We are entering a sample return contest held in parkland. We need a wheeled rover that finds samples on the ground, picks them up and brings them home, with nobody driving it.

1. Quantity: one rover, built once.
2. Contest limits at the start: it fits in a 1.5 m cube and weighs no more than 80 kg with its batteries.
3. It picks samples of 20 to 100 mm across, up to 1 kg each, off the ground. It brings back ten, 5 kg in all, each kept apart from the others.
4. Once the rover has parked at a sample, that sample is stowed within 25 s.
5. It drives at 1.4 m/s or more on level grass and climbs a 20 % grass slope fully laden. The body clears the ground by at least 200 mm.
6. It can turn on the spot and also move sideways, to line up with a sample.
7. It runs for 2 hours on a charge.
8. A wheel that runs into a kerb takes 600 N without damage.
9. It sees ahead and to both sides from at least 1.1 m above the ground, and it watches the sample while gripping it.
10. A stop button on the outside withstands a 200 N blow. The button and a radio pause each stop every driven motion, and the rover then stays where it is on the slope.
11. It works in dust and on wet grass.
12. Our own small sheet-metal and machine shop will make it. There will be no dies or moulds for a single rover, and our press brake can't fold a U much deeper than it is wide.

**Design reasoning**

**How many wheels fit into 80 kg**

Mass and the cube press on everything, so I start with them. For loads I take 80 kg plus 5 kg of samples, 834 N.

Four wheels on a stiff frame rock on rough grass, so they need suspension. Three always touch. A steered and driven wheel with its motors comes to about 10 kg by my estimate, and a fourth would break the limit. Skid steering would be lighter, but it can't move sideways. I choose three wheels, all steered and driven, at the corners of an equilateral triangle.

Length sets its size. The rear tyre reaches 155 mm behind its axis and the front camera visor 258 mm ahead of the front axes, which leaves 1,087 mm of wheelbase. Sides of 1,250 mm give 1,083 mm. The triangle's inscribed circle has a radius of 361 mm. On a 20 % slope, a centre of gravity 600 mm up shifts by 120 mm, which leaves 240 mm for it to stand off centre.

**Getting a sample from grass to bin**

An arm of 0.8 m with a 1 kg hand and a 1 kg sample needs 16 N m at the shoulder, and several joints. A straight lift only carries its weight: about 2.4 kg of tube and hand plus the sample, 33 N. So the rover parks over the sample and lowers a hand.

A row of bins would need a second long travel. I hang a carousel under the chassis instead, 810 mm across, with ten bins and a gap at the front through which the hand goes down. The gap is 224 mm wide and the hand 195 mm, so 14.5 mm remains on each side. Raised, the open fingertips stand 490 mm above ground, 35 mm over the bins' rim. The 515 mm stroke takes them 25 mm below the wheel plane, enough for a hollow.

The lift is a 35 mm square tube on a miniature profile rail, with two carriages 110 mm apart in a short tower. A worm gearmotor of 2.4 N m turns a 30-tooth, module 1 pinion: 2.4 / 0.015 = 160 N, which I rate at 140 N. The worm holds without power. The pinion runs in its own two bearings, so tooth force stays off the motor.

Three bus servos turn the wrist and the two fingers. A crossed roller bearing carries the hand, and the wrist servo gives only torque. Each finger gives 2.4 / 0.111 = 22 N at its pad. A 1 kg sample needs about 10 N at a friction of 0.5. The pads open to about 135 mm. They swivel to lie flat on anything over about 44 mm, and hold smaller samples by their tips.

**Wheels that steer all round**

Each wheel sits in a fork under an upright column. With half the tyre's width as lever, a wheel that carries half the rover needs 0.8 × 417 N × 0.031 m = 10.3 N m to turn on the spot. A 5.9 N m gearmotor beside the column, through a 2 to 1 chain, gives 11 N m. A motor on top would need twice the torque and would take the place of the encoder, which reads the column itself and so ignores chain slack.

For the slope I count 0.2 for the grade and 0.1 for grass: 250 N, or 12.9 N m a wheel. A 200 W gearmotor gives 8.6 N m at 200 rpm. A second 2 to 1 chain makes that 16 N m at 100 rpm, or 1.62 m/s. At axle height the motor would clear the ground by only 130 mm, so it lies across the fork under its crown, about 20 mm above the tyre. At the 30 N m peak the chain pulls 30 / 0.0395 = 760 N and breaks at 8.9 kN.

The kerb sizes the column. 600 N at axle height, 325 mm below the lower bearing, makes 195 N m. The bearings are 154 mm apart, so the upper one takes 1.27 kN and the lower 1.87 kN. The spindle is 42CrMo4 tube, 25 mm outside and 19 mm inside: 195,000 / 1,022 = 191 MPa, against a yield of at least 650 MPa. Pillars join the two bearing brackets, so their seats stay in line.

The fork is a U about 280 mm deep and 175 mm wide, too deep for our brake. I part it along the crown into two 3 mm half shells and close it with 6 mm cheeks. An 8 mm plate under the crown takes the moment, 152 N m, to screws 122 mm apart: 1.25 kN a side. The shell bends over the 13.5 mm from there to the cheek, about 112 MPa if 100 mm of its width shares, against 193 MPa yield.

**Making one of each**

A welded tube frame would need a jig as large as itself, and its bearing seats would have to be machined after welding. I use laser-cut and folded 5052 sheet for beams, deck, bins and brackets, screwed or riveted (the battery box's front wall is welded), with holes that locate the pieces. Corner brackets and bearing housings are milled from 6061, and hubs and spacers turned. Mass sets the thin gauges: a 1.5 mm deck, 0.8 mm bin walls on a 1 mm floor, and camera struts with a 1 mm wall. Motors, servos, chains, bearings, tyres, cameras, batteries and amplifiers are bought.

**Leads that must follow**

A slip ring would let a fork turn endlessly, but it would need two 20 A ways and eight signal ways in each column. Every wheel direction lies within half a turn, so the leads arch over the column, plug in at a guide and hang in a slack bow to the crown. Bows that stood 142 mm straight out from the front columns would make the rover 1.54 m wide, so there I draw them in to 120 mm and swing them aside round the column, which keeps their length. Each front motor lead has about 295 mm from guide to crown, and half a turn takes about 250 mm. Only software limits protect them; there is no hard stop in the model yet, and each column needs one before release. A coiled lead follows the lift.

**Putting it together**

The three wheel modules are built and tested on the bench, then joined by beams and cross members and pinned. Floor and carousel follow, then battery box, electronics and deck, then the picker, and last the camera tripod and the stop button's guard. To change batteries, I open the hatch, unplug both packs, slacken four screws, slide the box aft off its keyholes and lower it.

**Check against the brief**

- **Cube:** met as drawn. The rigid parts measure 1.43 m wide, 1.50 m long (5 mm to spare) and 1.47 m high with all wheels straight ahead. The slack bows at the front forks stand 123 mm from the steering axes, within the 750 − 625 = 125 mm that the cube leaves. Soft leads can stray by more than 2 mm, so I must measure them and, if need be, tie them in.
- **Mass:** to be tested. I planned 74 kg, but my tally with wiring is about 79.6 kg. It must be weighed with all the parts that are still to be drawn, and if it is over, a lighter computer (now 1.9 kg) has to be found.
- **Samples:** met for size, as the pads open to 135 mm and close to about 4 mm, and for ten separate bins. Grip on wet stones is to be tested.
- **Stowing time:** met on paper, about 17 s of the 25 s: 10.3 s of lift travel, up to 3 s of carousel, and the wrist and fingers. Starts and stops add a little.
- **Speed and slope:** met by rated torque, 1.62 m/s against 1.4 m/s and 16 N m against 12.9 N m. The tyres' grip on wet grass is to be tested.
- **Ground clearance:** met, 244 mm under the battery tie rods where 200 mm is asked.
- **Turning and sideways travel:** met. Each fork turns through 360°, and the steering's peak of 22 N m exceeds the 10.3 N m needed.
- **Running time:** to be tested. Two packs hold 2 × 20 Ah × 25.6 V = 1,024 Wh, which allows 512 W for 2 hours. I expect about 300 W on level grass.
- **Kerb:** met by calculation at 600 N. There is no suspension, and the lower bearing reaches its static rating at about 2.1 kN; the crown yields before that. The rover must see posts and high kerbs and not hit them at full speed.
- **View:** met for height. Three stereo pairs look out from 1.25 m, ahead and 60° to each side, and two more cameras look down on the hand. Their fields of view aren't shown: I have still to choose lenses and check that the turned hand doesn't hide a small sample.
- **Stop:** the button's plate sees about 91 MPa at 200 N, under its 193 MPa yield, so that is met. Button and radio pause each drop the safety relay, which cuts the power of every motor but the cooling fan's: met by the circuit. Wheel and carousel brakes close and the worm holds; holding on the slope takes 834 × 0.2 × 0.155 / 3 = 8.6 N m a wheel, which the brake's rating must confirm, and is to be tested. Keeping hold of the sample through a stop is missed: the fingers go slack, so a stop can drop the sample, up to 1 kg from half a metre, on someone's hand or foot. Before release a spring or a friction brake has to be worked out for each finger. It must hold 10 N at the pad without power, which is 10 × 0.111 = 1.1 N m, yet let someone prise the finger off a caught hand, and both, with the other parts still to be drawn, must come within the 0.4 kg that my tally leaves and whatever a lighter computer saves. The model has no such part yet.
- **Dust and wet:** to be tested. The ball bearings are sealed, the covers have gaskets and the fan a filter, but the chains and the wrist's roller bearing are open, and air leaves through open chassis corners. The bearing needs a seal, the chains guards and the corners baffles, all still to be drawn.

One more rule falls to the software: it turns the wrist only in the lowest 40 mm of the lift's travel and keeps it square above that, or the left finger's lead would brush the bin wall as the hand passes the gap. The open pads, 135 mm apart, turn freely round a sample of 100 mm.

design.py (build123d, millimetres) builds the pieces and their assembly, and ends with product, the parts list, where each made piece names the folder of its shop programs. Its other words: bodies: what moves as one, the first standing still; joins: how the copies of a body hold; joints: a tree, each at 0 in the pose drawn; stops: copies that meet at the end of a range; couples: gears, screws, belts and cables; rolls: how it runs on the floor; cables: drawn only; order: each copy with the way it comes from, and how far; show: about six seconds of the product at work; along: threaded on before the wire is fixed; carries: the load of its use; yearly: how many are made in a year; spec: the ratings, loads, sizes and flows of such a product; drives: what moves each axis; tools: tool points with their payload. Part 1 of 6:

FILE: design.py
"""Three-wheeled sample return rover: three steered and driven forks on a lattice chassis, a lifting hand, a carousel of bins and a camera tripod."""
import math
from collections import namedtuple

from build123d import *

# +y is forward, +x is to the right; the origin is on the ground midway between the front steering axes. Heights (_Z) are above ground.


def sin(a):
    return math.sin(math.radians(a))


def cos(a):
    return math.cos(math.radians(a))


def tan(a):
    return math.tan(math.radians(a))


def on_side(s, out, hand=1):
    """In a corner's frame (+y toward the middle of the chassis): s along a side from the steering axis, out beyond the line of the axes."""
    return hand * (s * sin(30) + out * cos(30)), s * cos(30) - out * sin(30)


def ring(r, count, start=0):
    return [(r * cos(start + 360 * k / count), r * sin(start + 360 * k / count)) for k in range(count)]


def both(points):
    """The points and their mirror images across x = 0; half an outline becomes the whole."""
    return [*points, *((-p[0], *p[1:]) for p in reversed(points) if p[0])]


def inset(points, by):
    """The corners of a convex outline whose edges are moved inward."""
    corners, inner = [Vector(*p) for p in points], []
    for k, p in enumerate(corners):
        back, on = (corners[k - 1] - p).normalized(), (corners[(k + 1) % len(corners)] - p).normalized()
        inner.append(tuple(p + (back + on).normalized() * (by / sin(back.get_angle(on) / 2)))[:2])
    return inner


# ---- Shop standards
CLEAR = {2.5: 2.9, 3: 3.4, 4: 4.5, 5: 5.5, 6: 6.6, 8: 9}  # clearance holes
PITCH = {2.5: 0.45, 3: 0.5, 4: 0.7, 5: 0.8, 6: 1, 8: 1.25}  # coarse threads
THREAD_DEPTH = {3: 8, 4: 9, 5: 12, 8: 16}  # blind tapped holes
CLINCH_HOLE = {3: 4.2, 4: 5.4, 5: 6.4}
RIVET_D, RIVET_HOLE, RIVET_ROWS = 3, 3.1, (23, 103, 183)  # solid rivets, up the carousel and the battery box
SEAT_PRESS = 0.02  # bearing seats are bored N7
STRETCH = 0.975  # a rubber ring's free bore, to its seat
SHEET, SHEET_R = 3, 4  # structural sheet and its inner bend radius
THIN, THIN_R = 2, 3  # covers and small brackets
LIGHT_T, LIGHT_R = 1.5, 2  # hidden trays and ribs
PLATE = 6
SKIN, HATCH_T = 0.8, 1
BEND, THIN_BEND, LIGHT_BEND = SHEET + SHEET_R, THIN + THIN_R, LIGHT_T + LIGHT_R  # what a square bend takes of each leg
SHIM = 1  # nominal; each is chosen from a set, to fill the gap that the bends leave

# ---- Chassis
SIDE = 1250  # between steering axes
WHEELBASE = SIDE * cos(30)
HEADING = 5
FRAME_Z, FRAME_TOP = 465, 618
FLOOR_T, DECK_T = 1.5, 1.5
DECK_Z = FRAME_TOP + DECK_T
WEB_IN = 6  # a side beam's inner face, beyond the line of the axes
WEB_OUT = WEB_IN + SHEET
FLANGE_W, FLANGE_SCREW = 30, 20  # from the web's outer face
FLANGE_FROM = 190  # along the side
SKIN_FROM = 179
BAR = 9  # lattice bars
CHORD = 21  # lattice chords, with their bend
SIDE_LATTICE, SIDE_BAYS = 430, 5
SIDE_SCREWS = (-406, -316, -226, -113, 0, 113, 226, 316, 406)  # the deck's, from the beam's middle toward the front
STERN_STATION, _, BOX_STATION, TRAY_STATION, MIDDLE_STATION, DRUM_STATION, AFT_STATION, _, FRONT_STATION = SIDE_SCREWS  # seven of them hold the floor too
SKIN_SCREWS, SKIN_ROWS = (-420, -258, -86, 86, 258, 420), (FRAME_Z + 14, FRAME_TOP - 14)
CORNER_SCREWS, CORNER_PIN, SPRING_PIN_D, PIN_HOLE_L = (66, 112, 136), 89, 6, 25
CORNER_DECK_SCREW = 164
FRONT_Y = -28  # the front beam stands back to let the hand turn
FRONT_HALF, FRONT_LATTICE, FRONT_BAYS = 452, 380, 4
FRONT_SCREWS, FRONT_SKIN_SCREWS, FRONT_SKIN_HALF = (-300, -110, 110, 300), (-370, -190, 0, 190, 370), 385
FRONT_BOLTS = [(x, z) for x in (402, 426) for z in (FRAME_Z + 20, FRAME_TOP - 20)]
FRONT_SPACER = WEB_IN - FRONT_Y
CHEEK_TO = 235
CROSS_BOLTS = [(x, y - WHEELBASE) for x, y in (on_side(SIDE / 2 + s, WEB_OUT - FLANGE_SCREW) for s in (FRONT_STATION, AFT_STATION))]  # front, aft
CROSS_SCREW, CROSS_BAY, CROSS_POST = 19, 140, 150
POST_POINTS = both([(CROSS_POST, y) for _, y in CROSS_BOLTS])  # deck and floor are tied to the cross members here, on spacers
CROSS_Z, CROSS_TOP = FRAME_Z + SHEET, FRAME_TOP - SHEET - SHIM
DECK_CORNER, FLOOR_CORNER = 137, 165  # where they end, from a steering axis
GROMMET_D, GROMMET_AT, GROMMET_HANDS = 25, (45, 174), (-1, -1, 1)
GROMMET_WAYS = [*ring(5.6, 5), (0, 0)]  # each lead has a way of its own, which closes on it
EYE_D, SMALL_EYE_D, GROMMET_LIP = 16, 12, 2.5  # the holes of the smaller grommets
DECK_GROMMETS, STRUT_GROMMETS = both([(72, -275)]), both([(474, -74)])
HATCH = [(75, -850), (290, -440), (110, -364)]
HATCH_OPENING = [(62, -832), (264, -448), (106, -382)]
HATCH_GAP, HATCH_TAPE, HATCH_SCREW = 2, (6, 3), 12  # the gasket, wide and high
HATCH_AFT, HATCH_SIDE, HATCH_FRONT = inset(both(HATCH_OPENING), -HATCH_SCREW)[:3]
HATCH_SCREWS = both([*(tuple(a + (b - a) * k / 3 for a, b in zip(HATCH_AFT, HATCH_SIDE)) for k in range(4)), HATCH_FRONT, (0, HATCH_FRONT[1])])
LID = [(285, -176), (318, -32)]
LID_SCREWS, LID_GAP, LID_TAPE = both([(90, -163), (270, -163), (270, -63), (90, -63)]), 7, (10, 10)
VENT = [(252, -148), (268, -78)]  # over the amplifiers' plugs
SOCKETS, SOCKET_IN, SOCKET_CUT, SOCKET_SCREW, SOCKET_DEPTH = (-345, -121), 40, (26, 14), 19, 22  # charge and network, along the left side
ANTENNA_AT, SWITCH_AT, GYRO_AT, ACTION_AT = (390, -312), (347, -407), (-205, -255), (-306, -228)

# ---- Chain drives, 2 to 1
Chain = namedtuple("Chain", "pitch roller plate inner width tooth tip big small")  # tooth: a sprocket's thickness; tip: above the pitch circle; big, small: teeth
LIGHT = Chain(6.35, 3.3, 6, 3.1, 7.9, 2.5, 1.5, 36, 18)  # 04C, on steering and carousel
HEAVY = Chain(9.525, 6.35, 8.2, 5.72, 13.5, 5, 2, 26, 13)  # 06B, on the wheels: it breaks at 8.9 kN, and their peak torque pulls 760 N
STEER_LINKS, DRIVE_LINKS, CAROUSEL_LINKS = 60, 62, 48
SPIGOT_D, HUB_D, HUB_PCD, HUB_SCREWS = 40, 61, 51, 5
PINION_HUB_D, PINION_HUB_L, PINION_SET = 26, 15, 7
SLACKEN, TAKE_UP = 1, 6  # every motor slides this far in, to close its chain, and out, to take up 2 % of wear or more


def pitch_radius(chain, teeth):
    return chain.pitch / 2 / sin(180 / teeth)


def centres(chain, links):
    """Distance between the sprockets for a chain of so many links, and the lean of its runs."""
    c = chain.pitch * (links - (chain.big + chain.small) / 2) / 2
    for _ in range(20):
        lean = math.degrees(math.asin((pitch_radius(chain, chain.big) - pitch_radius(chain, chain.small)) / c))
        c = chain.pitch * (links - chain.big * (0.5 + lean / 180) - chain.small * (0.5 - lean / 180)) / 2 / cos(lean)
    return c, lean


STEER_C, DRIVE_C, CAROUSEL_C = centres(LIGHT, STEER_LINKS)[0], centres(HEAVY, DRIVE_LINKS)[0], centres(LIGHT, CAROUSEL_LINKS)[0]

# ---- Gearmotors: 52 mm class with a 32 pilot, four M5 on 40 and a 12 mm keyed shaft; 36 mm class with a 22 pilot and four M3 on 28
GEAR_D, GEAR_L, GEAR_PILOT, GEAR_PCD, GEAR_SHAFT, GEAR_REACH = 52, 60, 32, 40, 12, 32
KEY_W, KEY_TOP, PILOT_L = 4, 7.5, 3
PILOT_PLAY, PILOT_DEPTH, SHAFT_PLAY = 0.1, PILOT_L + 0.5, 8  # a pilot sits in a recess, so that the screws bear on solid metal
MOTOR_D, STEER_GEAR_L, STEER_BAND, STEER_CAN, STEER_CAP = 50, 68, 34, 76, 7
DRIVE_CAN, BRAKE_D, BRAKE_L, DRIVE_REACH = 90, 40, 22, 45
SLIM_D, SLIM_PILOT, SLIM_PCD, SLIM_SHAFT, SLIM_FLAT, SLIM_REACH = 36, 22, 28, 8, 3, 28
SLIM_GEAR_L, SLIM_CAN, SLIM_BRAKE_L, SLIM_CAP = 45, 70, 18, 20
SLIM_L = SLIM_GEAR_L + SLIM_CAN + SLIM_BRAKE_L + SLIM_CAP

# ---- Wheel
TYRE_D, TYRE_W, TYRE_SLOTS, TYRE_RIBS = 310, 62, 26, 78
AXLE_Z = TYRE_D / 2
BEAD_D, RIM_D, RIM_W, RIM_FLANGE, RIM_BORE, RIM_LIP_D = 203, 211, 40, 3, 197, 174
RIM_LIP = (3, 9)  # along the axle from the wheel's middle
DISC_T, SPOKES, SPOKE_W, RIM_PCD = 5, 10, 7, 185
HUB_FROM, HUB_FACE, HUB_TO, HUB_BORE, HUB_WAIST, HUB_FLANGE = -30, 45, 53, 27, 37, 9
AXLE_D, WHEEL_BEARING_D, WHEEL_BEARING_W, AXLE_SPACER_D = 15, 32, 9, 20  # bearing 6002

# ---- Fork
CROWN_Z, FORK_W, FORK_L, FORK_R = 408, 175, 164, 11
FORK_IN = FORK_W / 2 - SHEET
KNEE_Z, FORK_TAPER, FORK_TIP_Z = 340, 16, 128
FORK_WINDOW = [(14, 200), (26, 298)]
CHEEK_INSET, CHEEK_R, CHEEK_LEG, CHEEK_BAND, CHEEK_L = 1.5, 9, 27, 40, 198
CHEEK_TOP_SCREW, CHEEK_SIDE_SCREW, CHEEK_LEG_SCREWS = 52, 372, (25, 100, 175)
CHEEK_Y = FORK_L / 2 - CHEEK_INSET
CROWN_PLATE_T, CROWN_PLATE_W = 8, 100
CROWN_SCREW_X, CROWN_SCREW_Y = 42, 61  # the crown plate's corners are screwed to the shell beside the cheeks, inboard of the signal lead
MOTOR_X, MOTOR_PLATE_T, MOTOR_PLATE_SCREW = 20, 10, 44
MOTOR_Z = AXLE_Z + DRIVE_C
BRIDGE_GAP, BRIDGE_T, BRIDGE_SCREW, BRIDGE_BEARING_D, BRIDGE_BEARING_W = 28, 8, 38, 24, 6  # bearing 6901 carries the end of the drive shaft
BRIDGE_SEAT = BRIDGE_BEARING_D - SEAT_PRESS / 2  # M7, for its thin ring
JOURNAL_D = GEAR_SHAFT - 0.03  # f7: each 6901 slides on and is bonded with a retaining compound that can be undone, so that no press works through a gearbox
CROWN_HOLE, MOTOR_LEAD, SIGNAL_LEAD = (60, -56), 6, 4
LOOPS = {"stern": (142, 0), "right": (120, 40), "left": (120, 54)}  # how far the motor lead's slack stands from the column, and is swung aside; half a turn winds it in

# ---- Steering column; the carousel hangs on the same spindle
SPINDLE_D, SPINDLE_BORE, SPINDLE_Z, SPINDLE_TOP = 25, 19, 398, 656
SPINDLE_THREAD, SPINDLE_PITCH, SLIP = 24, 1.5, 0.03
BEARING_D, BEARING_W, BEARING_SHOULDER, RING_D = 47, 12, 41, 31.5  # bearing 6005
BEARING_SEAT = BEARING_D - SEAT_PRESS
FOOT_D, FOOT_T, FOOT_PCD, FOOT_SCREWS = 80, 6, 68, 6
NECK_D, NECK_Z, COLLAR_D, COLLAR_Z = 38, 423, 48, 438
LOWER_Z, BRACKET_T = 474, 20
SEAL_SEAT, SEAL_D, SEAL_T = 42, 52, 7  # V-ring VA-40: 9 high when free, fitted at 7
BOSS_D, BOSS_TOP, BRACKET_TO, MOTOR_SEAT_T = 56, 640, 178, 6.5
SLIDE, SLIDE_SCREW = [(14, -27), (42, -11), (42, 11), (14, 27)], 34  # the steering motor's slide
PILLAR_D, PILLAR_SEAT, PILLAR_PLAY, PILLAR_HEAD = 12, 3, 0.04, (9.5, 5.5)  # pillars hold each pair of bearing seats in line
BRACKET_PILLARS = both([(54, 138)])
SLEEVE_D, SLEEVE_BORE, HUB_Z, SPROCKET_Z = 44, 36, 550, 587
CHAIN_Z = SPROCKET_Z + LIGHT.tooth / 2
PIN_D, FOOT_PIN_Z, HUB_PIN_Z = 8, 454, 564
CAP_D, CAP_TOP, STUB_D, STUB_TOP, NUT_H, CAP_SET = 38, 708, 10, 730, 16, 10
ENCODER_D, ENCODER_Z, ENCODER_H, ENCODER_HUB, ENCODER_SET = 56, 718, 17, 16, 7.5
TETHER_T, TETHER_DROP, TETHER_SCREW = 0.3, 5, 34
STAY_TOP = ENCODER_Z - TETHER_DROP
STAY_FOOT, STAY_KNEE, STAY_LEAN = (31, 68), 28, 74
GUIDE_Z, GUIDE_H, GUIDE_EYE, GUIDE_SCREWS = 596, 46, 30, (611, 623)
GUIDE_LEADS = ((MOTOR_LEAD, 2.5), (SIGNAL_LEAD, -3.2))  # diameter, and place across an eye
FORK_PLUG_L, LEAD_TIE_Z = GUIDE_H - 2 * (THIN + GROMMET_LIP), 700
BRACKET_POINTS = both([STAY_FOOT, on_side(CORNER_DECK_SCREW, WEB_OUT - FLANGE_SCREW)])
BRACKET_ROWS = (LOWER_Z + BRACKET_T / 2, FRAME_TOP - BRACKET_T / 2)

# ---- Carousel
CAROUSEL_Y, CAROUSEL_R, CAROUSEL_IN, CAROUSEL_Z, CAROUSEL_TOP = -240, 405, 216, 248, 455
BIN_T, BIN_R, BIN_TAB, BIN_LAP, BINS, BIN_ANGLE, GAP_HALF = 0.8, 1.5, 11, 17, 10, 32, 112  # a tab's rivets and its edge, from its wall
BIN_FLOOR_T = 1  # the samples drop on it
BIN_H = CAROUSEL_TOP - CAROUSEL_Z - BIN_FLOOR_T
TAB_GAP, RIB_GAP = 0.1, 0.2  # a flat tab bears on the inside of a round wall with its edges
TAB_FROM, INNER_ROWS, FOOT_RIVETS = 6, (50, 160), (250, 310, 370)
DIVIDER_ANGLES = [270 + BIN_ANGLE * (k - BINS / 2) for k in range(1, BINS)]
RIB_ANGLES, RIB_FROM, SPIDER_R, SPIDER_T = (42, 96, 160, 200, 264, 318), 58, 90, 6
RIB_FOOT_RIVETS, RIB_TOP_RIVETS, SCALLOP_D, SCALLOP_R = (80, 185), (66, 81), 54, 82
BLOCK_HALVES, BLOCK_END, BLOCK_SCREW, BLOCK_T, BLOCK_PILLARS = (35, 48), 12, 24, 10, both([(36, 35)])
BLOCK_Z, LOWER_BLOCK_Z, SEAL_ROOM = CROSS_TOP + SHIM, CROSS_Z + THIN, 57
SADDLE, SADDLE_SCREW, SADDLE_DROP = (70, 34), 28, 12  # the carousel motor's slide
COLLAR_SEAL = (3, 8)  # thickness and width of the rubber collar round the upper block
BLOCK_SCREWS = [(x, y - CAROUSEL_Y) for x in (-BLOCK_SCREW, BLOCK_SCREW) for _, y in CROSS_BOLTS]
HOME_AT, FLAG_W, FLAG_KNEE, FLAG_SCREWS, SENSOR_GAP, SENSOR_L = (-52, CROSS_BOLTS[1][1]), 20, 92, (62, 78), 1.5, 33  # home flag and its switch

# ---- Battery box
BOX_Z, BOX_AFT, BOX_FRONT, BOX_HALF, BOX_SPLAY, BOX_RAKE = 248, -826, -603, 140, 18.5, 10
BOX_TOP = FRAME_Z - FLOOR_T
BOX_BAY = (90, -662)  # the front wall steps back to clear the carousel
BOX_LIP, BOX_LAP, BOX_RIVET, BOX_HANGS = 24, 55, 45, 80
KEYHOLE_D, KEYHOLE_L = 10.5, 10  # the box slides aft off its slackened screws
BATTERY, BATTERY_Y, BATTERY_PLUG = (120, 146, 240), -741, 48
STRAP_W, STRAP_SCREW, FOAM_X, FOAM_T, PAD_ROWS, ROD_L = 40, 138, 90, 4, (290, 425), 235
BATTERY_X, BATTERY_TOP = (BATTERY[0] + FOAM_T) / 2, BOX_Z + THIN + BATTERY[2]
CHOCK_T, FLOOR_WELL = 12, [(122, -830), (152, -778), (152, -662)]  # the packs stand in foam, and touch no metal edge

# ---- Picker
LIFT_Y, LIFT_W, LIFT_WALL, LIFT_Z, LIFT_TOP, STROKE = 78, 35, 3, 749, 1470, 515  # the shut fingertips reach a little below the wheels
PLATFORM_Z = 774
TOWER_Z, TOWER_TOP, TOWER_IN, TOWER_AFT = PLATFORM_Z + PLATE, 940, 22, 3
RAIL_W, RAIL_H, RAIL_Z, RAIL_L, RAIL_PITCH, GUIDE_HEIGHT = 12, 8, 778, 675, 25, 13  # miniature profile rail, size 12
RAIL_HOLES = [RAIL_PITCH * (k + 0.5) for k in range(RAIL_L // RAIL_PITCH)]
RAIL_SCREWS = RAIL_HOLES[2::4]
CARRIAGE_ZS, CARRIAGE_HOLES = (805, 915), [(x, z) for x in (-10, 10) for z in (-7.5, 7.5)]
TOWER_FRONT = LIFT_Y + LIFT_W / 2 + GUIDE_HEIGHT + SHIM
TOWER_SCREWS, TOWER_SIDE_SCREWS, TOWER_BACK_SCREWS = (22, 96), (795, 860, 925), (800, 920)
MODULE, PINION_TEETH, PINION_Z, BACKLASH = 1, 30, 865, 0.1
RACK_W, RACK_H, RACK_X, RACK_TEETH, RACK_LEAD = 14, 8, -10, 176, 6
RACK_L = RACK_TEETH * math.pi * MODULE
RACK_Z = PINION_Z - (RACK_LEAD + 0.5) * math.pi * MODULE
RACK_SCREWS = [(4.5 + 42 * k) * math.pi * MODULE for k in range(5)]
PINION_Y = LIFT_Y - LIFT_W / 2 - (RACK_H - MODULE) - MODULE * PINION_TEETH / 2
PINION_W, PINION_HUB, PINION_NECK, LIFT_SET = 12, 20, 15, 9  # it runs in a bearing 6901 in each tower side
WORM_BOX, WORM_NOSE, WORM_CAN, WORM_OFFSET = (58, 40, 35), 20, (31, 73), 4.5  # the lift's worm gearmotor, 58 x 40 class: its motor points aft
WORM_SHAFT, WORM_FLAT, WORM_REACH, WORM_HOLES = 8, 3, 15, [(x, y) for x in (11, -29) for y in (-14, 14)]
SENSOR_ZS, TARGET_D = (800, 920), 12
STOP_Z, STOP_H = TOWER_TOP + SHEET + STROKE, 12
CLIP_DROP, CLIP_T, LEAD_D = 5, 1.2, 6  # a P-clip's lead lies its own diameter and this far from the screw; the coiled lead
LAMP_AT, COIL_AT, COIL_R, COIL_TOP, COIL_PITCH, COIL_TURNS = (56, 52), (-106, 162), 46, 920, 24, 6
ARM_TURN, ARM_L, ARM_W, ARM_SPLITTER = 114, 155, 22, 62  # the arm draws the stretched coil out ahead of the platform and the drum
FINGER_LOOP = 160  # along the arm, where the left finger's lead turns back
SERVO_W, SERVO_NOSE, SERVO_TAIL, SERVO_H, HORN_D, HORN_T, HORN_PCD, HORN_PILOT = 35, 13, 45, 44, 24, 3, 16, 8
SERVO_SIDE_HOLES = [(y, z) for y in (-8, -32) for z in (-10, -34)]
SERVO_TAIL_HOLES = [(x, z) for x in (-9, 9) for z in (-10, -34)]
WRIST_Z, WRIST_BOLT_Z, WRIST_BOLT_Y = 700, 762, 8
# Crossed roller bearing of the wrist
ROLLER_D = 25  # bore
ROLLER_OD = 41  # outer diameter
ROLLER_B = 8  # width
ROLLER_PITCH = 32.7  # rollers' circle
ROLLER_ROLLER = 3.0  # roller diameter, about
ROLLER_SEAM = 41  # diameter at which the split shows
ROLLER_LIP, ROLLER_CLAMP, ROLLER_PROUD = 35, 30, 0.1  # what grips its two rings; the outer stands proud of its seat, so that the cover presses it shut
HOUSING, HOUSING_T, HOUSING_POINTS, COVER_T, CLAMP_T, HAND_PCD = (78, 52), 10, both([(33, -12), (33, 12)]), 5, 3, 18
ROLLER_Z = WRIST_Z - COVER_T - ROLLER_B
HAND_Z = ROLLER_Z - CLAMP_T - PLATE
FINGER_X, FINGER_L, FINGER_WEB, PAD_T, PAD_L, FINGER_RANGE = 80, 143, 17, 3, 64, (-4, 29)
SHOE_X, SHOE_Z, SHOE_STOP, SHOE_RANGE, SHOE_PIN = -3, PAD_L / 2 - FINGER_L, 14, (-4, 20), 6  # each pad swivels on a shoe, and lies flat on the sample
SHOE_CORD, SHOE_GAP = 1.5, 1.3  # squeezed O-rings keep a shoe as it was left
FINGER_Z = HAND_Z - SERVO_TAIL
FINGER_HALF = SERVO_H / 2 + HORN_T
LEG_Z, LEG_KNEE_Z, LEG_LEAN, LEG_SCREWS, LEG_TOP_SCREWS = 470, 500, 20, (280, 302), (76, 95)
LEG_SCREW_Z = FRAME_Z + 15
LEG_TOP_Y = FRONT_Y + SKIN + (PLATFORM_Z - LEG_KNEE_Z) * tan(LEG_LEAN)
LEG_SCREW_Y = LEG_TOP_Y + 20
BRACE_AT, BRACE_TURN, BRACE_L, BRACE_TAB, BRACE_SCREW = (66, -4), -74, 230, 13, 12
HOOD_Y, HOOD_Z, HOOD_HALF, HOOD_SCREW, HAND_CAMERA = 186, 720, 44, (30, 138), (22, 756)

# ---- Tripod and head
STRUT_D, STRUT_WALL, STRUT_END, PLUG_L, PLUG_BORE = 38, 1, 14, 28, 25
CLEVIS_PIN, CLEVIS_L, CLEVIS_SCREW = 32, 60, 19
HEAD_Z, HEAD_Y, HEAD_R = 1385, 30, 110
HEAD_TOP = HEAD_Z + SHEET
FRONT_STRUT, STERN_STRUT = ((420, -47), (44, 25)), ((0, -895), (0, -47))  # foot and head, in plan
STRUT_RISE = HEAD_Z - DECK_Z - 2 * CLEVIS_PIN
TIES, STRUT_LEAD, BAND_AT, BAND_W = (65, 165, 345, 525, 690), 7, 70, 20  # the stern strut's band, from its upper bolt
SKIRT, SKIRT_DROP = ((110, -5), (34, -88)), 72
VISOR_Z, VISOR_BACK, VISOR_TIP, VISOR_HALF, VISOR_DROP = 1266, 138, 228, 75, 40
STEREO_X, STEREO_Y, CAMERA, CAMERA_SCREW = 52, 160, 29, 9
HANGER_LEAN, HANGER_TOP_SCREW, HANGER_FOOT_SCREW = 69, (34, 97), (22, 174)
SEARCH_AT, SEARCH_TILT, SEARCH_HALF, SEARCH_SCREWS, SEARCH_FOOT = (108, 1458), 15, 32, (22, 52), [(46, 62), (46, 88)]
C_MOUNT, C_PITCH, C_DEPTH = 25.4, 0.794, 3.8  # lens thread, 1-32 UN
USB_PLUG, USB_SHELL, USB_LOCK, USB_OPENING = (23, 10, 20), (12.2, 2, 5), 9, (26, 14)  # USB 3 Micro-B with two M2 lock screws
SEARCH_BODY = (44, 8, 66)  # across, from and to along the roof
USB_Y, USB_SCREW = -6, 84

# ---- Stern guard
GUARD_Z, GUARD_LEAN, GUARD_TOP, GUARD_FEET = 835, 79, (166, 224), ((150, 182), (350, 412))
GUARD_FOOT_IN = -25
STOP_BUTTON_Y, STOP_HOLE = 206, 22.3

# ---- Electronics: the amplifiers under the vent lid, the computer on a tray between the side beams, the power parts ahead of it
AMPLIFIERS = [(108 * (k - 3.5), -112) for k in range(8)]
TRAY_Y, TRAY_Z, TRAY_LIP = (-660, -480), FRAME_Z + SHEET, 18
COMPUTER_AT, LOGIC_AT, LOGIC_FUSES_AT, FUSE_AT, RECEIVER_AT = (0, -570), (-186, -584), (-192, -520), (165, -610), (200, -530)
CONTACTOR_AT, RELAY_AT, SERVO_AT, SERVO_FUSES_AT, SHUNT_AT, FAN_AT, BOARD_AT = (4, -425), (-115, -425), (-262, -425), (-270, -290), (190, -262), (-135, -262), (170, -420)
UNIT_SIZE = {"Amplifier": (82, 70, 30, 3), "Converter": (102, 70, 32, 2), "Computer": (190, 170, 66, 8), "Contactor": (56, 56, 62, 2),
             "Main fuse": (56, 28, 24, 2), "Fuse block": (64, 36, 24, 3), "Safety relay": (100, 80, 23, 5), "Shunt regulator": (120, 80, 40, 1), "Pause receiver": (64, 50, 26, 2),
             "Gyro": (60, 60, 55, 0), "Splitter": (28, 18, 12, 0)}  # length, width, height, plugs on top
UNIT_SCREW = {name: size[0] / 2 + 6 for name, size in UNIT_SIZE.items()}
PLUG_H = 8
BOARD, BOARD_T, BOARD_GAP = (220, 110), 1.6, 6
BOARD_HOLES = [(x, y) for x in (-105, 0, 105) for y in (-50, 50)]
FAN, FAN_H, FAN_PITCH, FAN_BORE, FILTER_T = 80, 25, 71.5, 76, 6  # it draws from inside the carousel's inner wall, away from the bins

# ---- Frames
CORNERS = [Pos(0, -WHEELBASE), Pos(SIDE / 2, 0) * Rot(0, 0, 120), Pos(-SIDE / 2, 0) * Rot(0, 0, -120)]  # stern, right, left
SIDES = [Pos(hand * SIDE / 4, -WHEELBASE / 2) * Rot(0, 0, hand * 60) for hand in (1, -1)]  # +y inboard
CAROUSEL = Pos(0, CAROUSEL_Y)
FLAG = CAROUSEL * Rot(0, 0, math.degrees(math.atan2(HOME_AT[1] - CAROUSEL_Y, HOME_AT[0])))
SOCKET_PLACES = [SIDES[1] * Pos(s, SOCKET_IN) for s in SOCKETS]
ACTION = Pos(*ACTION_AT, DECK_Z) * Rot(0, 0, -10)
FRONT = Pos(0, FRONT_Y - WEB_OUT) * Rot(0, 0, 180)
BRACES = [Pos(hand * BRACE_AT[0], BRACE_AT[1]) * Rot(0, 0, -90 + hand * (90 + BRACE_TURN)) for hand in (1, -1)]
FACETS = [Pos(0, HEAD_Y) * Rot(0, 0, a) for a in (-60, 0, 60)]
STRUTS = [FRONT_STRUT, tuple((-x, y) for x, y in FRONT_STRUT), STERN_STRUT]


def xy(frame, x, y):
    return tuple((frame * Pos(x, y)).position)[:2]


def strut_frame(strut, end):
    """Upright frame at a strut's foot (0) or head (1), with +x toward the head."""
    (x0, y0), (x1, y1) = strut
    return Pos(*strut[end]) * Rot(0, 0, math.degrees(math.atan2(y1 - y0, x1 - x0)))


def strut_length(strut):
    return math.hypot(math.dist(*strut), STRUT_RISE)


def clevis_screws(end):
    return [xy(strut_frame(strut, end), x, 0) for strut in STRUTS for x in (-CLEVIS_SCREW, CLEVIS_SCREW)]


def side_points(*stations):
    return both([xy(SIDES[0], s, FLANGE_SCREW - WEB_OUT) for s in stations])


def unit_points(units):
    return [(x + hand * UNIT_SCREW[name], y) for name, (x, y) in units for hand in (-1, 1)]


SIDE_POINTS, BOX_POINTS, DRUM_POINTS = side_points(*SIDE_SCREWS), side_points(BOX_STATION, TRAY_STATION), side_points(DRUM_STATION)
FRONT_POINTS = [(x, FRONT_Y - FLANGE_SCREW) for x in FRONT_SCREWS]
CORNER_POINTS = [xy(corner, *on_side(CORNER_DECK_SCREW, WEB_OUT - FLANGE_SCREW, hand)) for corner in CORNERS for hand in (1, -1)]
FLOOR_POINTS = [*side_points(STERN_STATION, MIDDLE_STATION, AFT_STATION, FRONT_STATION), *FRONT_POINTS, *POST_POINTS]
GUARD_POINTS = [*CORNER_POINTS[:2], *side_points(BOX_STATION)]
BRACE_TOP_POINTS = [xy(brace, u, hand * BRACE_TAB) for brace, hand in zip(BRACES, (1, -1)) for u in (-BRACE_SCREW, BRACE_SCREW)]
BRACE_FOOT_POINTS = [xy(brace, BRACE_L + u, hand * BRACE_TAB) for brace, hand in zip(BRACES, (1, -1)) for u in (-BRACE_SCREW, BRACE_SCREW)]
GROMMET_POINTS = [*(xy(corner, hand * GROMMET_AT[0], GROMMET_AT[1]) for corner, hand in zip(CORNERS, GROMMET_HANDS)), *DECK_GROMMETS]
GROMMETS = [Pos(x, y, DECK_Z) * Rot(0, 0, turn) for (x, y), turn in zip(GROMMET_POINTS, (54, 36, 6, 0, 36))]
STRAP_POINTS = both([(STRAP_SCREW, BATTERY_Y)])
FLOOR_UNITS = [*(("Amplifier", p) for p in AMPLIFIERS), ("Converter", SERVO_AT), ("Fuse block", SERVO_FUSES_AT), ("Contactor", CONTACTOR_AT), ("Safety relay", RELAY_AT), ("Shunt regulator", SHUNT_AT)]
TRAY_UNITS = [("Computer", COMPUTER_AT), ("Converter", LOGIC_AT), ("Fuse block", LOGIC_FUSES_AT), ("Main fuse", FUSE_AT), ("Pause receiver", RECEIVER_AT)]
GYRO_POINTS = unit_points([("Gyro", GYRO_AT)])
BOARD_POINTS = [(BOARD_AT[0] + x, BOARD_AT[1] + y) for x, y in BOARD_HOLES]
FAN_POINTS = [(FAN_AT[0] + x, FAN_AT[1] + y) for x, y in ring(FAN_PITCH / 2 / cos(45), 4, 45)]
SOCKET_POINTS = [xy(place, x, 0) for place in SOCKET_PLACES for x in (-SOCKET_SCREW, SOCKET_SCREW)]
DECK_NUTS, FLOOR_NUTS = [*HATCH_SCREWS, *LID_SCREWS, *GYRO_POINTS, *SOCKET_POINTS], [*unit_points(FLOOR_UNITS), *BOARD_POINTS, *FAN_POINTS]

# ======== Sketch and feature helpers
UP, DOWN = (Align.CENTER, Align.CENTER, Align.MIN), (Align.CENTER, Align.CENTER, Align.MAX)
CUT = Mode.SUBTRACT


def outline(points, r=0):
    """A face through the points, its corners rounded by r or by a point's own third number."""
    corners, stops = [Vector(p[0], p[1]) for p in points], []
    for k, p in enumerate(corners):
        radius = points[k][2] if len(points[k]) > 2 else r
        back, on = (corners[k - 1] - p).normalized(), (corners[(k + 1) % len(corners)] - p).normalized()
        half = back.get_angle(on) / 2
        if radius and half < 89.9:
            stops.append((p + back * (radius / tan(half)), p + (back + on).normalized() * (radius / sin(half) - radius), p + on * (radius / tan(half))))
        else:
            stops.append((p,))
    edges = []
    for here, then in zip(stops, stops[1:] + stops[:1]):
        edges += [Edge.make_three_point_arc(*here)] if len(here) == 3 else []
        edges += [Edge.make_line(here[-1], then[0])] if (here[-1] - then[0]).length > 1e-6 else []
    face = Face(Wire(edges))
    return face if face.normal_at().Z > 0 else -face


def rectangle(x0, y0, x1, y1, r=0):
    return outline([(x0, y0), (x1, y0), (x1, y1), (x0, y1)], r)


def window(points, bar, r=3):
    """The opening that a convex cell leaves between lattice bars 2 x bar wide."""
    return outline(inset(points, bar), r)


def discs(d, points):
    return [Face(Wire.make_circle(d / 2, Plane((x, y, 0)))) for x, y in points]


def slots(d, points, way=1):
    """Holes drawn out along y, so that a chain can be tensioned that way."""
    low, high = sorted((-way * SLACKEN, way * TAKE_UP))
    return [rectangle(x - d / 2, y + low - d / 2, x + d / 2, y + high + d / 2, d / 2) for x, y in points]


def section(points):
    """Half the section of a turned piece, from (diameter, z) points."""
    return Face(Wire.make_polygon([(d / 2, 0, z) for d, z in points]))


def tube(outer, inner, length, edge=0.3, start=0):
    """Half the section of a sleeve with its outer edges broken."""
    end = start + length
    return section([(inner, start), (outer - 2 * edge, start), (outer, start + edge), (outer, end - edge), (outer - 2 * edge, end), (inner, end)])


def at(point, way=(0, 0, 1)):
    """A place at the point, with its z along the way."""
    return Plane(origin=point, z_dir=way).location


def bore(d, depth, places):
    """Holes that go down from each place."""
    for place in places:
        add(Solid.make_cylinder(d / 2, depth, Plane((0, 0, -depth))).moved(place), mode=CUT)


def tap(d, places):
    """Blind tapped holes, drilled three pitches past the thread."""
    bore(d, THREAD_DEPTH[d], places)
    bore(d - PITCH[d], THREAD_DEPTH[d] + 3 * PITCH[d], places)


def sheet(plane, t, face, *openings):
    """One flat of a sheet metal piece, t thick on the plane."""
    cuts = [f for o in openings for f in (o if isinstance(o, list) else [o])]
    extrude((face.cut(*cuts) if cuts else face).moved(plane.location), amount=t, dir=plane.z_dir)


def flange(plane, a, b, angle, t, r):
    """Bends a flat's edge a-b (metal on its right) toward the plane's z, or away if the angle is negative. Gives the new flat's plane: origin at the edge's middle, x from a to b."""
    start, end = plane.from_local_coords(a), plane.from_local_coords(b)
    edge, half = Plane((start + end) / 2, x_dir=end - start, z_dir=plane.z_dir), (end - start).length / 2
    lift = t + r if angle > 0 else -r
    cut = Face(Wire.make_polygon([(-half, 0, 0), (half, 0, 0), (half, 0, t), (-half, 0, t)]))
    add(Solid.revolve(cut, abs(angle), Axis((0, 0, lift), (math.copysign(1, angle), 0, 0))).moved(edge.location))
    return Plane(edge.location * Pos(0, 0, lift) * Rot(angle, 0, 0) * Pos(0, 0, -lift))


def setback(angle, t, r):
    """What a bend takes of each flat, measured on the plane's face from the sharp corner."""
    return (t + r if angle > 0 else r) * tan(abs(angle) / 2)


def seen_on(plane, points):
    """Points of the piece as they lie on one of its flats."""
    return [(*tuple(plane.to_local_coords(Vector(*p[:3])))[:2], *p[3:]) for p in points]


def upright(y, z):
    """A flat across x whose sketch is drawn in heights above ground, for a piece whose origin lies at height z; its metal lies toward -y."""
    return Plane((0, y, -z), x_dir=(1, 0, 0), z_dir=(0, -1, 0))


# ======== Chassis
def cross_bays(half, bays):
    """Windows of a lattice with posts and crossed diagonals."""
    low, high, step, cells = FRAME_Z + CHORD - BAR / 2, FRAME_TOP - CHORD + BAR / 2, 2 * half / bays, []
    for k in range(bays):
        x = -half + k * step
        frame = [(x, low), (x + step, low), (x + step, high), (x, high)]
        cells += [window([frame[n - 1], frame[n], (x + step / 2, (low + high) / 2)], BAR / 2) for n in range(4)]
    return cells


def corner_end():
    """The end of a beam or cheek that lies on a corner's brackets, from its lower edge round to its upper: x from the beam's middle."""
    return [(SIDE / 2 - s, z, r) for s, z, r in ((36, FRAME_Z, 4), (36, 498, 4), (62, 596, 2), (48, 596, 2), (48, FRAME_TOP, 3))]


def corner_openings(hand):
    """Window, screw holes and pin holes of that end."""
    def x(s):
        return hand * (SIDE / 2 - s)
    return [outline([(x(53), 498), (x(166), 498), (x(166), 594), (x(78), 594)], 6),
            *discs(CLEAR[5], [(x(s), z) for s in CORNER_SCREWS for z in BRACKET_ROWS]), *discs(SPRING_PIN_D, [(x(CORNER_PIN), z) for z in BRACKET_ROWS])]


def beam_flanges(web, half, upper, lower):
    """The top and bottom flanges of a beam, each with its holes for clinch nuts."""
    for z, way, holes in ((FRAME_TOP - BEND, 1, upper), (FRAME_Z + BEND, -1, lower)):
        flat = flange(web, (-way * half, z), (way * half, z), -90, SHEET, SHEET_R)
        sheet(flat, SHEET, outline(both([(half, 0), (half, FLANGE_W - BEND, 3)])), holes)


def nut_holes(d, stations):
    return discs(CLINCH_HOLE[d], [(x, FLANGE_SCREW - BEND) for x in stations])


def make_side_beam():
    half, relief, web = SIDE / 2 - FLANGE_FROM, 4, upright(-WEB_IN, FRAME_Z)
    low, high = FRAME_Z + BEND, FRAME_TOP - BEND
    with BuildPart() as beam:
        sheet(web, SHEET, outline(both([(half, low), (half, low + relief, 1.5), (half + relief, low + relief, 1.5), (half + relief, FRAME_Z), *corner_end(),
                                        (half + relief, FRAME_TOP), (half + relief, high - relief, 1.5), (half, high - relief, 1.5), (half, high)])),
              cross_bays(SIDE_LATTICE, SIDE_BAYS), corner_openings(1), corner_openings(-1), discs(3, [(x, z) for x in SKIN_SCREWS for z in SKIN_ROWS]))
        beam_flanges(web, half, nut_holes(4, SIDE_SCREWS), nut_holes(4, (STERN_STATION, MIDDLE_STATION, FRONT_STATION)) + nut_holes(5, (BOX_STATION, TRAY_STATION, DRUM_STATION, AFT_STATION)))
    return beam.part


def make_front_beam():
    web = upright(-WEB_IN, FRAME_Z)
    with BuildPart() as beam:
        sheet(web, SHEET, rectangle(-FRONT_HALF, FRAME_Z + BEND, FRONT_HALF, FRAME_TOP - BEND), cross_bays(FRONT_LATTICE, FRONT_BAYS), discs(CLEAR[6], both(FRONT_BOLTS)),
              discs(3, [(x, z) for x in FRONT_SKIN_SCREWS for z in SKIN_ROWS]), discs(CLINCH_HOLE[4], both([(x, LEG_SCREW_Z) for x in LEG_SCREWS])))
        beam_flanges(web, FRONT_HALF, nut_holes(4, FRONT_SCREWS) + discs(CLINCH_HOLE[4], [(x, FRONT_Y - y - BEND) for x, y in clevis_screws(0)[:4]]), nut_holes(4, FRONT_SCREWS))
    return beam.part


def make_front_cheek():
    end = SIDE / 2 - CHEEK_TO
    with BuildPart() as cheek:
        sheet(upright(SHEET / 2, FRAME_Z), SHEET, outline([(end, FRAME_Z, 4), *corner_end(), (end, FRAME_TOP, 4)]), corner_openings(1), discs(CLEAR[6], FRONT_BOLTS))
    return cheek.part


def cross_member(bolt, way, sensor=()):
    """A lattice channel that goes between the side beams' flanges with a shim to spare; its own flanges point forward (way 1) or aft (-1)"""
    def half(depth):
        return bolt[0] + way * (depth - CROSS_SCREW) * tan(30) + 12 / cos(30)
    root, web, row = min(half(0), half(THIN_BEND)), upright(THIN, FRAME_Z), CROSS_SCREW - THIN_BEND
    low, high, bays = CROSS_Z + CHORD - 6, CROSS_TOP - CHORD + 6, int(2 * root / CROSS_BAY) - 2
    nodes = [(k * CROSS_BAY / 2, low if k % 2 else high) for k in range(-bays - 2, bays + 3) if abs(k) * CROSS_BAY / 2 < root - 10]
    with BuildPart() as member:
        sheet(web, THIN, rectangle(-root, CROSS_Z + THIN_BEND, root, CROSS_TOP - THIN_BEND), [window(nodes[k:k + 3], BAR / 2, 4) for k in range(len(nodes) - 2)])
        for z, turn in ((CROSS_TOP - THIN_BEND, 1), (CROSS_Z + THIN_BEND, -1)):
            flat = flange(web, (-turn * root, z), (turn * root, z), -90, THIN, THIN_R)
            sheet(flat, THIN, outline(both([(root, 0), (half(FLANGE_W), FLANGE_W - THIN_BEND, 2)])), discs(CLINCH_HOLE[4], both([(x, row) for x in (bolt[0], CROSS_POST)])),
                  discs(CLINCH_HOLE[5] if turn > 0 else CLEAR[5], both([(BLOCK_SCREW, row)])), discs(8.4, [(-x, row) for x in sensor if turn < 0]))
    return member.part


def make_front_cross_member():
    return cross_member(CROSS_BOLTS[0], -1)


def make_aft_cross_member():
    return cross_member(CROSS_BOLTS[1], 1, HOME_AT[:1])


def skin(half, screws, more=()):
    with BuildPart() as panel:
        sheet(upright(-WEB_OUT, FRAME_Z), SKIN, rectangle(-half, FRAME_Z, half, FRAME_TOP, 2), discs(CLEAR[3], [(x, z) for x in screws for z in SKIN_ROWS]), discs(CLEAR[4], more))
    return panel.part


def make_side_skin():
    return skin(SIDE / 2 - SKIN_FROM, SKIN_SCREWS)


def make_front_skin():
    return skin(FRONT_SKIN_HALF, FRONT_SKIN_SCREWS, both([(x, LEG_SCREW_Z) for x in LEG_SCREWS]))


def chassis_edge(cut):
    """The right half of the chassis in plan, from the stern to the front corner's far edge, with its corners cut off."""
    x = cut * tan(30) + WEB_OUT / cos(30)
    return [xy(CORNERS[0], x, cut), xy(CORNERS[1], -x, cut), xy(CORNERS[1], x, cut)]


def block_outline(margin=0):
    """A carousel block in plan, about the carousel's axis."""
    ends = [y for _, y in BLOCK_SCREWS]
    return outline(inset(both(list(zip(BLOCK_HALVES, (min(ends) - BLOCK_END, max(ends) + BLOCK_END)))), -margin), 6 + margin)


def make_deck():
    wing, (w, h) = SIDE / 2 - CHEEK_TO, (size / 2 + 0.3 for size in SOCKET_CUT)
    with BuildPart() as deck:
        sheet(Plane.XY, DECK_T, outline(both([*chassis_edge(DECK_CORNER), (wing, WEB_OUT), (wing - 30, FRONT_Y)]), 4),
              outline(both(HATCH_OPENING), 12), outline(both(VENT), 12), block_outline(1).moved(Pos(0, CAROUSEL_Y)),
              discs(CLEAR[4], [*SIDE_POINTS, *FRONT_POINTS, *CORNER_POINTS, *POST_POINTS, *clevis_screws(0)[:4]]), discs(CLINCH_HOLE[4], [*BRACE_FOOT_POINTS, *clevis_screws(0)[4:]]),
              discs(CLINCH_HOLE[3], DECK_NUTS), discs(GROMMET_D, GROMMET_POINTS + STRUT_GROMMETS), discs(6.4, [ANTENNA_AT]), discs(12.4, [SWITCH_AT]),
              [rectangle(-w, -h, w, h, 1).moved(place) for place in SOCKET_PLACES])
    return deck.part


def make_floor():
    """Carries the lighter electronics, and covers the bins that lie under the chassis"""
    stern, side, _ = chassis_edge(FLOOR_CORNER)
    front = (side[0] - (FRONT_Y - side[1]) * tan(30), FRONT_Y)
    with BuildPart() as floor:
        sheet(Plane.XY, FLOOR_T, outline(both([stern, side, front]), 4), outline(both(FLOOR_WELL), 6), discs(BOSS_D, [(0, CAROUSEL_Y)]),
              [rectangle(FAN_AT[0] - w, FAN_AT[1] + y - 3, FAN_AT[0] + w, FAN_AT[1] + y + 3, 3) for y, w in ((-27, 22), (-18, 30), (-9, 35), (0, 36), (9, 35), (18, 30), (27, 22))],
              discs(CLEAR[4], FLOOR_POINTS), discs(CLEAR[5], BOX_POINTS + DRUM_POINTS), discs(CLINCH_HOLE[3], FLOOR_NUTS), discs(18, [HOME_AT]))
    return floor.part


def make_tray():
    """A channel from one side beam's flange to the other's, under the computer"""
    (x, y), (aft, front) = side_points(MIDDLE_STATION)[0], TRAY_Y
    corners = [(x + (v - y) * tan(30) + 9 / cos(30), v) for v in (aft + LIGHT_BEND, front - LIGHT_BEND)]
    with BuildPart() as tray:
        sheet(Plane.XY, LIGHT_T, outline(both(corners)), rectangle(-86, aft + 22, 86, front - 22, 12), [rectangle(hand * 118, aft + 14, hand * 205, aft + 30, 8) for hand in (1, -1)],
              discs(CLINCH_HOLE[3], unit_points(TRAY_UNITS)), discs(CLINCH_HOLE[4], side_points(MIDDLE_STATION)), discs(CLINCH_HOLE[5], side_points(TRAY_STATION)))
        for (half, v), way in zip(corners, (-1, 1)):
            half -= 4
            sheet(flange(Plane.XY, (-way * half, v), (way * half, v), 90, LIGHT_T, LIGHT_R), LIGHT_T, outline(both([(half, 0), (half, TRAY_LIP - LIGHT_BEND, 4)])))
    return tray.part


def make_block_collar():
    """Glued on the deck and stretched round the carousel's upper block"""
    thick, wide = COLLAR_SEAL
    with BuildPart() as collar:
        sheet(Plane.XY, thick, block_outline(wide), block_outline(-0.3))
    return collar.part


def make_hatch():
    with BuildPart() as hatch:
        sheet(Plane.XY, HATCH_T, outline(both(HATCH), 8), discs(CLEAR[3], HATCH_SCREWS))
    return hatch.part


def make_vent_lid():
    with BuildPart() as lid:
        sheet(Plane.XY, LIGHT_T, outline(both(LID), 8), discs(CLEAR[3], LID_SCREWS))
    return lid.part


def spacer(outer, inner, length):
    with BuildPart() as sleeve:
        revolve(tube(outer, inner, length), Axis.Z)
    return sleeve.part


def make_front_spacer():
    return spacer(14, CLEAR[6], FRONT_SPACER)


def make_stern_guard():
    """Two splayed A-legs that carry the stop button above the stern corner."""
    drop = GUARD_Z - DECK_Z
    leg = drop / sin(GUARD_LEAN) - setback(-GUARD_LEAN, SHEET, SHEET_R) - setback(GUARD_LEAN, SHEET, SHEET_R)
    edge = GUARD_FOOT_IN - drop / tan(GUARD_LEAN) - setback(-GUARD_LEAN, SHEET, SHEET_R)
    root = setback(GUARD_LEAN, SHEET, SHEET_R)
    (t0, t1), ((a0, a1), (b0, b1)) = GUARD_TOP, GUARD_FEET
    with BuildPart() as guard:
        sheet(Plane.XY.offset(drop), SHEET, outline(both([on_side(s, edge) for s in GUARD_TOP])), discs(STOP_HOLE, [(0, STOP_BUTTON_Y)]))
        for hand in (1, -1):
            def x(s):
                return -hand * (s - (t0 + t1) / 2)
            flat = flange(Plane.XY.offset(drop), *[on_side(s, edge, hand) for s in GUARD_TOP][::-hand], -GUARD_LEAN, SHEET, SHEET_R)
            sheet(flat, SHEET, outline([(x(t0), 0), (x(t1), 0), (x(t1), 10), (x(b0 + 34), leg - 12), (x(b1), leg - 12, 2), (x(b1), leg), (x(b0), leg), (x(b0), leg - 12), (x(t0 + 29), 22, 8),
                                        (x(a1 - 6), leg - 12), (x(a1), leg - 12, 2), (x(a1), leg), (x(a0), leg), (x(a0), leg - 12), (x(t0), 10)]))
            for (s0, s1), screw in zip(GUARD_FEET, (CORNER_DECK_SCREW, SIDE / 2 + BOX_STATION)):
                foot = flange(flat, *sorted([(x(s0), leg), (x(s1), leg)]), GUARD_LEAN, SHEET, SHEET_R)
                sheet(foot, SHEET, outline(both([((s1 - s0) / 2, 0), ((s1 - s0) / 2, 19, 3)])), discs(CLEAR[4], [(x(screw) - x((s0 + s1) / 2), WEB_OUT - FLANGE_SCREW - GUARD_FOOT_IN - root)]))
    return guard.part


# ======== Battery box
def box_side(s, inset):
    """A point s along the box's right wall, inset from its outer face."""
    return BOX_HALF + s * sin(BOX_SPLAY) - inset * cos(BOX_SPLAY), BOX_AFT + s * cos(BOX_SPLAY) + inset * sin(BOX_SPLAY)


BOX_SIDE_L = (BOX_FRONT - BOX_AFT) / cos(BOX_SPLAY)


def keyhole(point, toward):
    """A screw's slot, with room for its head at the other end."""
    slot = rectangle(-CLEAR[5] / 2, -CLEAR[5] / 2, KEYHOLE_L, CLEAR[5] / 2, CLEAR[5] / 2).fuse(*discs(KEYHOLE_D, [(KEYHOLE_L, 0)])).clean()
    return slot.moved(Pos(*point) * Rot(0, 0, math.degrees(math.atan2(toward[1] - point[1], toward[0] - point[0]))))

def make_battery_box():
    """Bottom and splayed sides, folded from one blank; it hangs by its lips from the side beams, on screws that are reached from below."""
    high, rake, start, lip = BOX_TOP - BOX_Z, 90 - BOX_RAKE, 9, BOX_HANGS
    aft, wall = BOX_AFT + setback(rake, THIN, THIN_R), high - 2 * THIN_BEND
    half, middle = box_side(start, THIN_BEND)[0] - 8, (start + BOX_SIDE_L) / 2
    lean, reach = high * tan(BOX_RAKE), (BOX_SIDE_L - lip) / 2
    with BuildPart() as box:
        sheet(Plane.XY, THIN, outline(both([(half, aft), (half, aft + 6, 2), box_side(start, THIN_BEND), box_side(BOX_SIDE_L, THIN_BEND), (BOX_BAY[0], BOX_BAY[1] + 2)])), discs(CLINCH_HOLE[5], STRAP_POINTS))
        sheet(flange(Plane.XY, (half, aft), (-half, aft), rake, THIN, THIN_R), THIN, outline(both([(half, 0), (half, BOX_LIP - THIN_BEND, 3)])))
        for hand in (1, -1):
            def x(s):
                return -hand * (s - middle)
            side = flange(Plane.XY, *[(hand * p, q) for p, q in (box_side(start, THIN_BEND), box_side(BOX_SIDE_L, THIN_BEND))][::-hand], 90, THIN, THIN_R)
            sheet(side, THIN, outline([(x(start), 0), (x(BOX_SIDE_L), 0), (x(BOX_SIDE_L), wall), (x(lip), wall), (x(lip), wall - 3, 1), (x(lip - 3), wall - 3, 1), (x(lip - 3), wall + THIN_BEND),
                                       (x(5 - lean / cos(BOX_SPLAY)), wall + THIN_BEND), (x(3.5), 4), (x(start), 4)]), discs(RIVET_HOLE, [(x(BOX_RIVET), z - THIN_BEND) for z in RIVET_ROWS]))
            top = flange(side, *sorted([(x(lip), wall), (x(BOX_SIDE_L), wall)]), -90, THIN, THIN_R)
            screws, heads = (seen_on(top, [(hand * u, v + ahead, high) for u, v in BOX_POINTS[:2]]) for ahead in (0, KEYHOLE_L))
            sheet(top, THIN, outline([(hand * reach, 0), (hand * reach, screws[0][1] + 6, 4), (-hand * reach, screws[1][1] + 14, 4), (-hand * reach, 0)]), list(map(keyhole, screws, heads)))
    return box.part


def make_box_stern():
    """The raked stern wall; its wings lap the box's sides and are riveted to them."""
    wall, high = Plane((0, BOX_AFT, 0), x_dir=(1, 0, 0), z_dir=(0, -cos(BOX_RAKE), -sin(BOX_RAKE))), BOX_TOP - BOX_Z - 2
    angle, skew = math.degrees(math.acos(cos(BOX_RAKE) * sin(BOX_SPLAY))), math.degrees(math.atan(sin(BOX_RAKE) * tan(BOX_SPLAY)))
    edge = [(BOX_HALF - setback(-angle, THIN, THIN_R) / cos(skew) - v * tan(skew), v) for v in (high / cos(BOX_RAKE), 1)]
    half = math.dist(*edge) / 2
    with BuildPart() as stern:
        sheet(wall, THIN, outline(both(edge)))
        for hand in (1, -1):
            wing = flange(wall, *[(hand * x, v) for x, v in edge][::hand], -angle, THIN, THIN_R)

            def lapped(s, heights):
                return seen_on(wing, [(hand * box_side(s, 0)[0], box_side(s, 0)[1], z) for z in heights])
            sheet(wing, THIN, outline([(-hand * half, 0), (hand * half, 0), *((*p, 3) for p in lapped(BOX_LAP, (1.5, high)))]), discs(RIVET_HOLE, lapped(BOX_RIVET, RIVET_ROWS)))
    return stern.part


def make_box_front():
    """Stands on the box's bottom between its sides, and is TIG welded in."""
    x, y = box_side(BOX_SIDE_L - 3, THIN)
    angle, high = math.degrees(math.atan2(y - BOX_BAY[1], x - BOX_BAY[0])), BOX_TOP - BOX_Z - THIN_BEND - 1
    half, back = BOX_BAY[0] - setback(-angle, LIGHT_T, LIGHT_R), upright(BOX_BAY[1] - THIN + LIGHT_T, 0)
    wing = math.dist((x, y), BOX_BAY) - setback(-angle, LIGHT_T, LIGHT_R) - 2
    with BuildPart() as front:
        sheet(back, LIGHT_T, rectangle(-half, 0, half, high))
        for hand in (1, -1):
            flat = flange(back, *[(hand * half, high), (hand * half, 0)][::hand], -angle, LIGHT_T, LIGHT_R)
            sheet(flat, LIGHT_T, outline([(-hand * high / 2, 0), (hand * high / 2, 0), (hand * high / 2, wing - 5), (hand * (high / 2 - 4), wing), (-hand * high / 2, wing)]))
    return front.part


def make_battery_strap():
    """A hat section that two tie rods draw down on both packs, through foam pads"""
    rise, half, reach = BATTERY_TOP + FOAM_T - FRAME_Z, STRAP_W / 2, BATTERY_X + BATTERY[0] / 2 - 1
    with BuildPart() as strap:
        sheet(Plane.XY.offset(rise), THIN, rectangle(-reach, -half, reach, half))
        for hand in (1, -1):
            leg = flange(Plane.XY.offset(rise), (hand * reach, hand * half), (hand * reach, -hand * half), -90, THIN, THIN_R)
            drop = rise - THIN_R - THIN_BEND
            sheet(leg, THIN, rectangle(-half, 0, half, drop))
            foot, root = flange(leg, (-half, drop), (half, drop), 90, THIN, THIN_R), reach + THIN_R + THIN_BEND
            sheet(foot, THIN, outline(both([(half, 0), (half, STRAP_SCREW - root + 8, 3)])), discs(CLEAR[5], [(0, STRAP_SCREW - root)]))
    return strap.part


def make_battery_chock():
    """Glued in the box beside a pack and round its aft corner, and cut a little into it"""
    x, y = BATTERY_X + BATTERY[0] / 2 - 0.5, BATTERY_Y - BATTERY[1] / 2 + 0.5
    (aft_x, aft), (front_x, front) = box_side(4, 7), box_side(140, 7)
    with BuildPart() as chock:
        sheet(Plane.XY, CHOCK_T, outline([(x - 30, aft, 1), (aft_x - 4, aft, 2), (front_x, front, 3), (x, front, 3), (x, y, 6), (x - 30, y, 1)]), discs(CHOCK_T, STRAP_POINTS[:1]))
    return chock.part


# ======== Steering column
def bracket_outline():
    """A corner bracket in plan: a wedge between the two beams, round the bearing."""
    neck = math.sqrt(BOSS_D ** 2 / 4 - WEB_IN ** 2)
    wedge = outline(both([(0, 0), on_side(neck, WEB_IN), (*on_side(BRACKET_TO, WEB_IN), 6)]))
    shape = wedge.fuse(*discs(BOSS_D, [(0, 0)])).clean().faces()[0]
    return shape.fillet_2d(8, [v for v in shape.vertices() if abs(v.Y - on_side(neck, WEB_IN)[1]) < 0.01])


def bracket_side_holes():
    """The pin holes run through, into the window or the slide's recess, so that a punch drives the pins out of the beams."""
    for hand in (1, -1):
        def place(s):
            return at((*on_side(s, WEB_IN, hand), BRACKET_T / 2), (hand * cos(30), -sin(30), 0))
        tap(5, [place(s) for s in CORNER_SCREWS])
        bore(SPRING_PIN_D, PIN_HOLE_L, [place(CORNER_PIN)])


def pillar_holes(points, seat, head=None):
    """Seats for the pillars in the face at one height, with their screws' holes; the heads are sunk in the face at the other height."""
    up = 1 if head is not None and head < seat else -1
    bore(PILLAR_D, PILLAR_SEAT, [at((x, y, seat), (0, 0, up)) for x, y in points])
    bore(CLEAR[5], BRACKET_T, [at((x, y, seat), (0, 0, up)) for x, y in points])
    if head is not None:
        bore(*PILLAR_HEAD, [at((x, y, head), (0, 0, -up)) for x, y in points])


def pillar(length):
    with BuildPart() as rod:
        revolve(tube(PILLAR_D - PILLAR_PLAY, 0, length, 0.5), Axis.Z)
        tap(5, [at((0, 0, 0), (0, 0, -1)), Pos(0, 0, length)])
    return rod.part


def make_bracket_pillar():
    """Makes one stiff unit of a module's two brackets"""
    return pillar(FRAME_TOP - LOWER_Z - 2 * (BRACKET_T - PILLAR_SEAT))


LOWER_WINDOW, UPPER_POCKET, POCKET_FLOOR = [(11, 52), (52, 117), (41, 128), (41, 142)], [(16, 32), (24, 45), (19, 69)], 4


def slide_recess():
    """Guides the slide by its sides, and lets it move along the chain."""
    return outline(both([(x + 0.2, STEER_C + y + (TAKE_UP + 0.3 if y > 0 else -SLACKEN - 0.3)) for x, y in SLIDE]), 6)


def slide_slots():
    return slots(GEAR_D + 1, [(0, STEER_C)]), slots(CLEAR[5], both([(SLIDE_SCREW, STEER_C)]))


def make_lower_bracket():
    with BuildPart() as bracket:
        extrude(bracket_outline(), amount=BRACKET_T, dir=(0, 0, 1))
        extrude(outline(both(LOWER_WINDOW), 7), amount=BRACKET_T, mode=CUT)
        pillar_holes(BRACKET_PILLARS, BRACKET_T, 0)
        bore(BEARING_SHOULDER, BRACKET_T, [Pos(0, 0, BRACKET_T)])
        bore(BEARING_SEAT, BEARING_W, [at((0, 0, 0), (0, 0, -1))])
        chamfer(bracket.edges().filter_by(GeomType.CIRCLE).group_by(Axis.Z)[0].filter_by(lambda e: abs(e.radius - BEARING_SEAT / 2) < 0.01), 0.5)
        bracket_side_holes()
    return bracket.part


def motor_screws(pcd):
    return ring(pcd / 2, 4, 45)


def motor_holes(top, pilot, shaft, pcd, screw):
    """Pilot recess, shaft hole and screw holes of a gearmotor that stands on the origin."""
    bore(pilot + PILOT_PLAY, PILOT_DEPTH, [Pos(0, 0, top)])
    bore(shaft + SHAFT_PLAY, top, [Pos(0, 0, top)])
    bore(CLEAR[screw], top, [Pos(x, y, top) for x, y in motor_screws(pcd)])
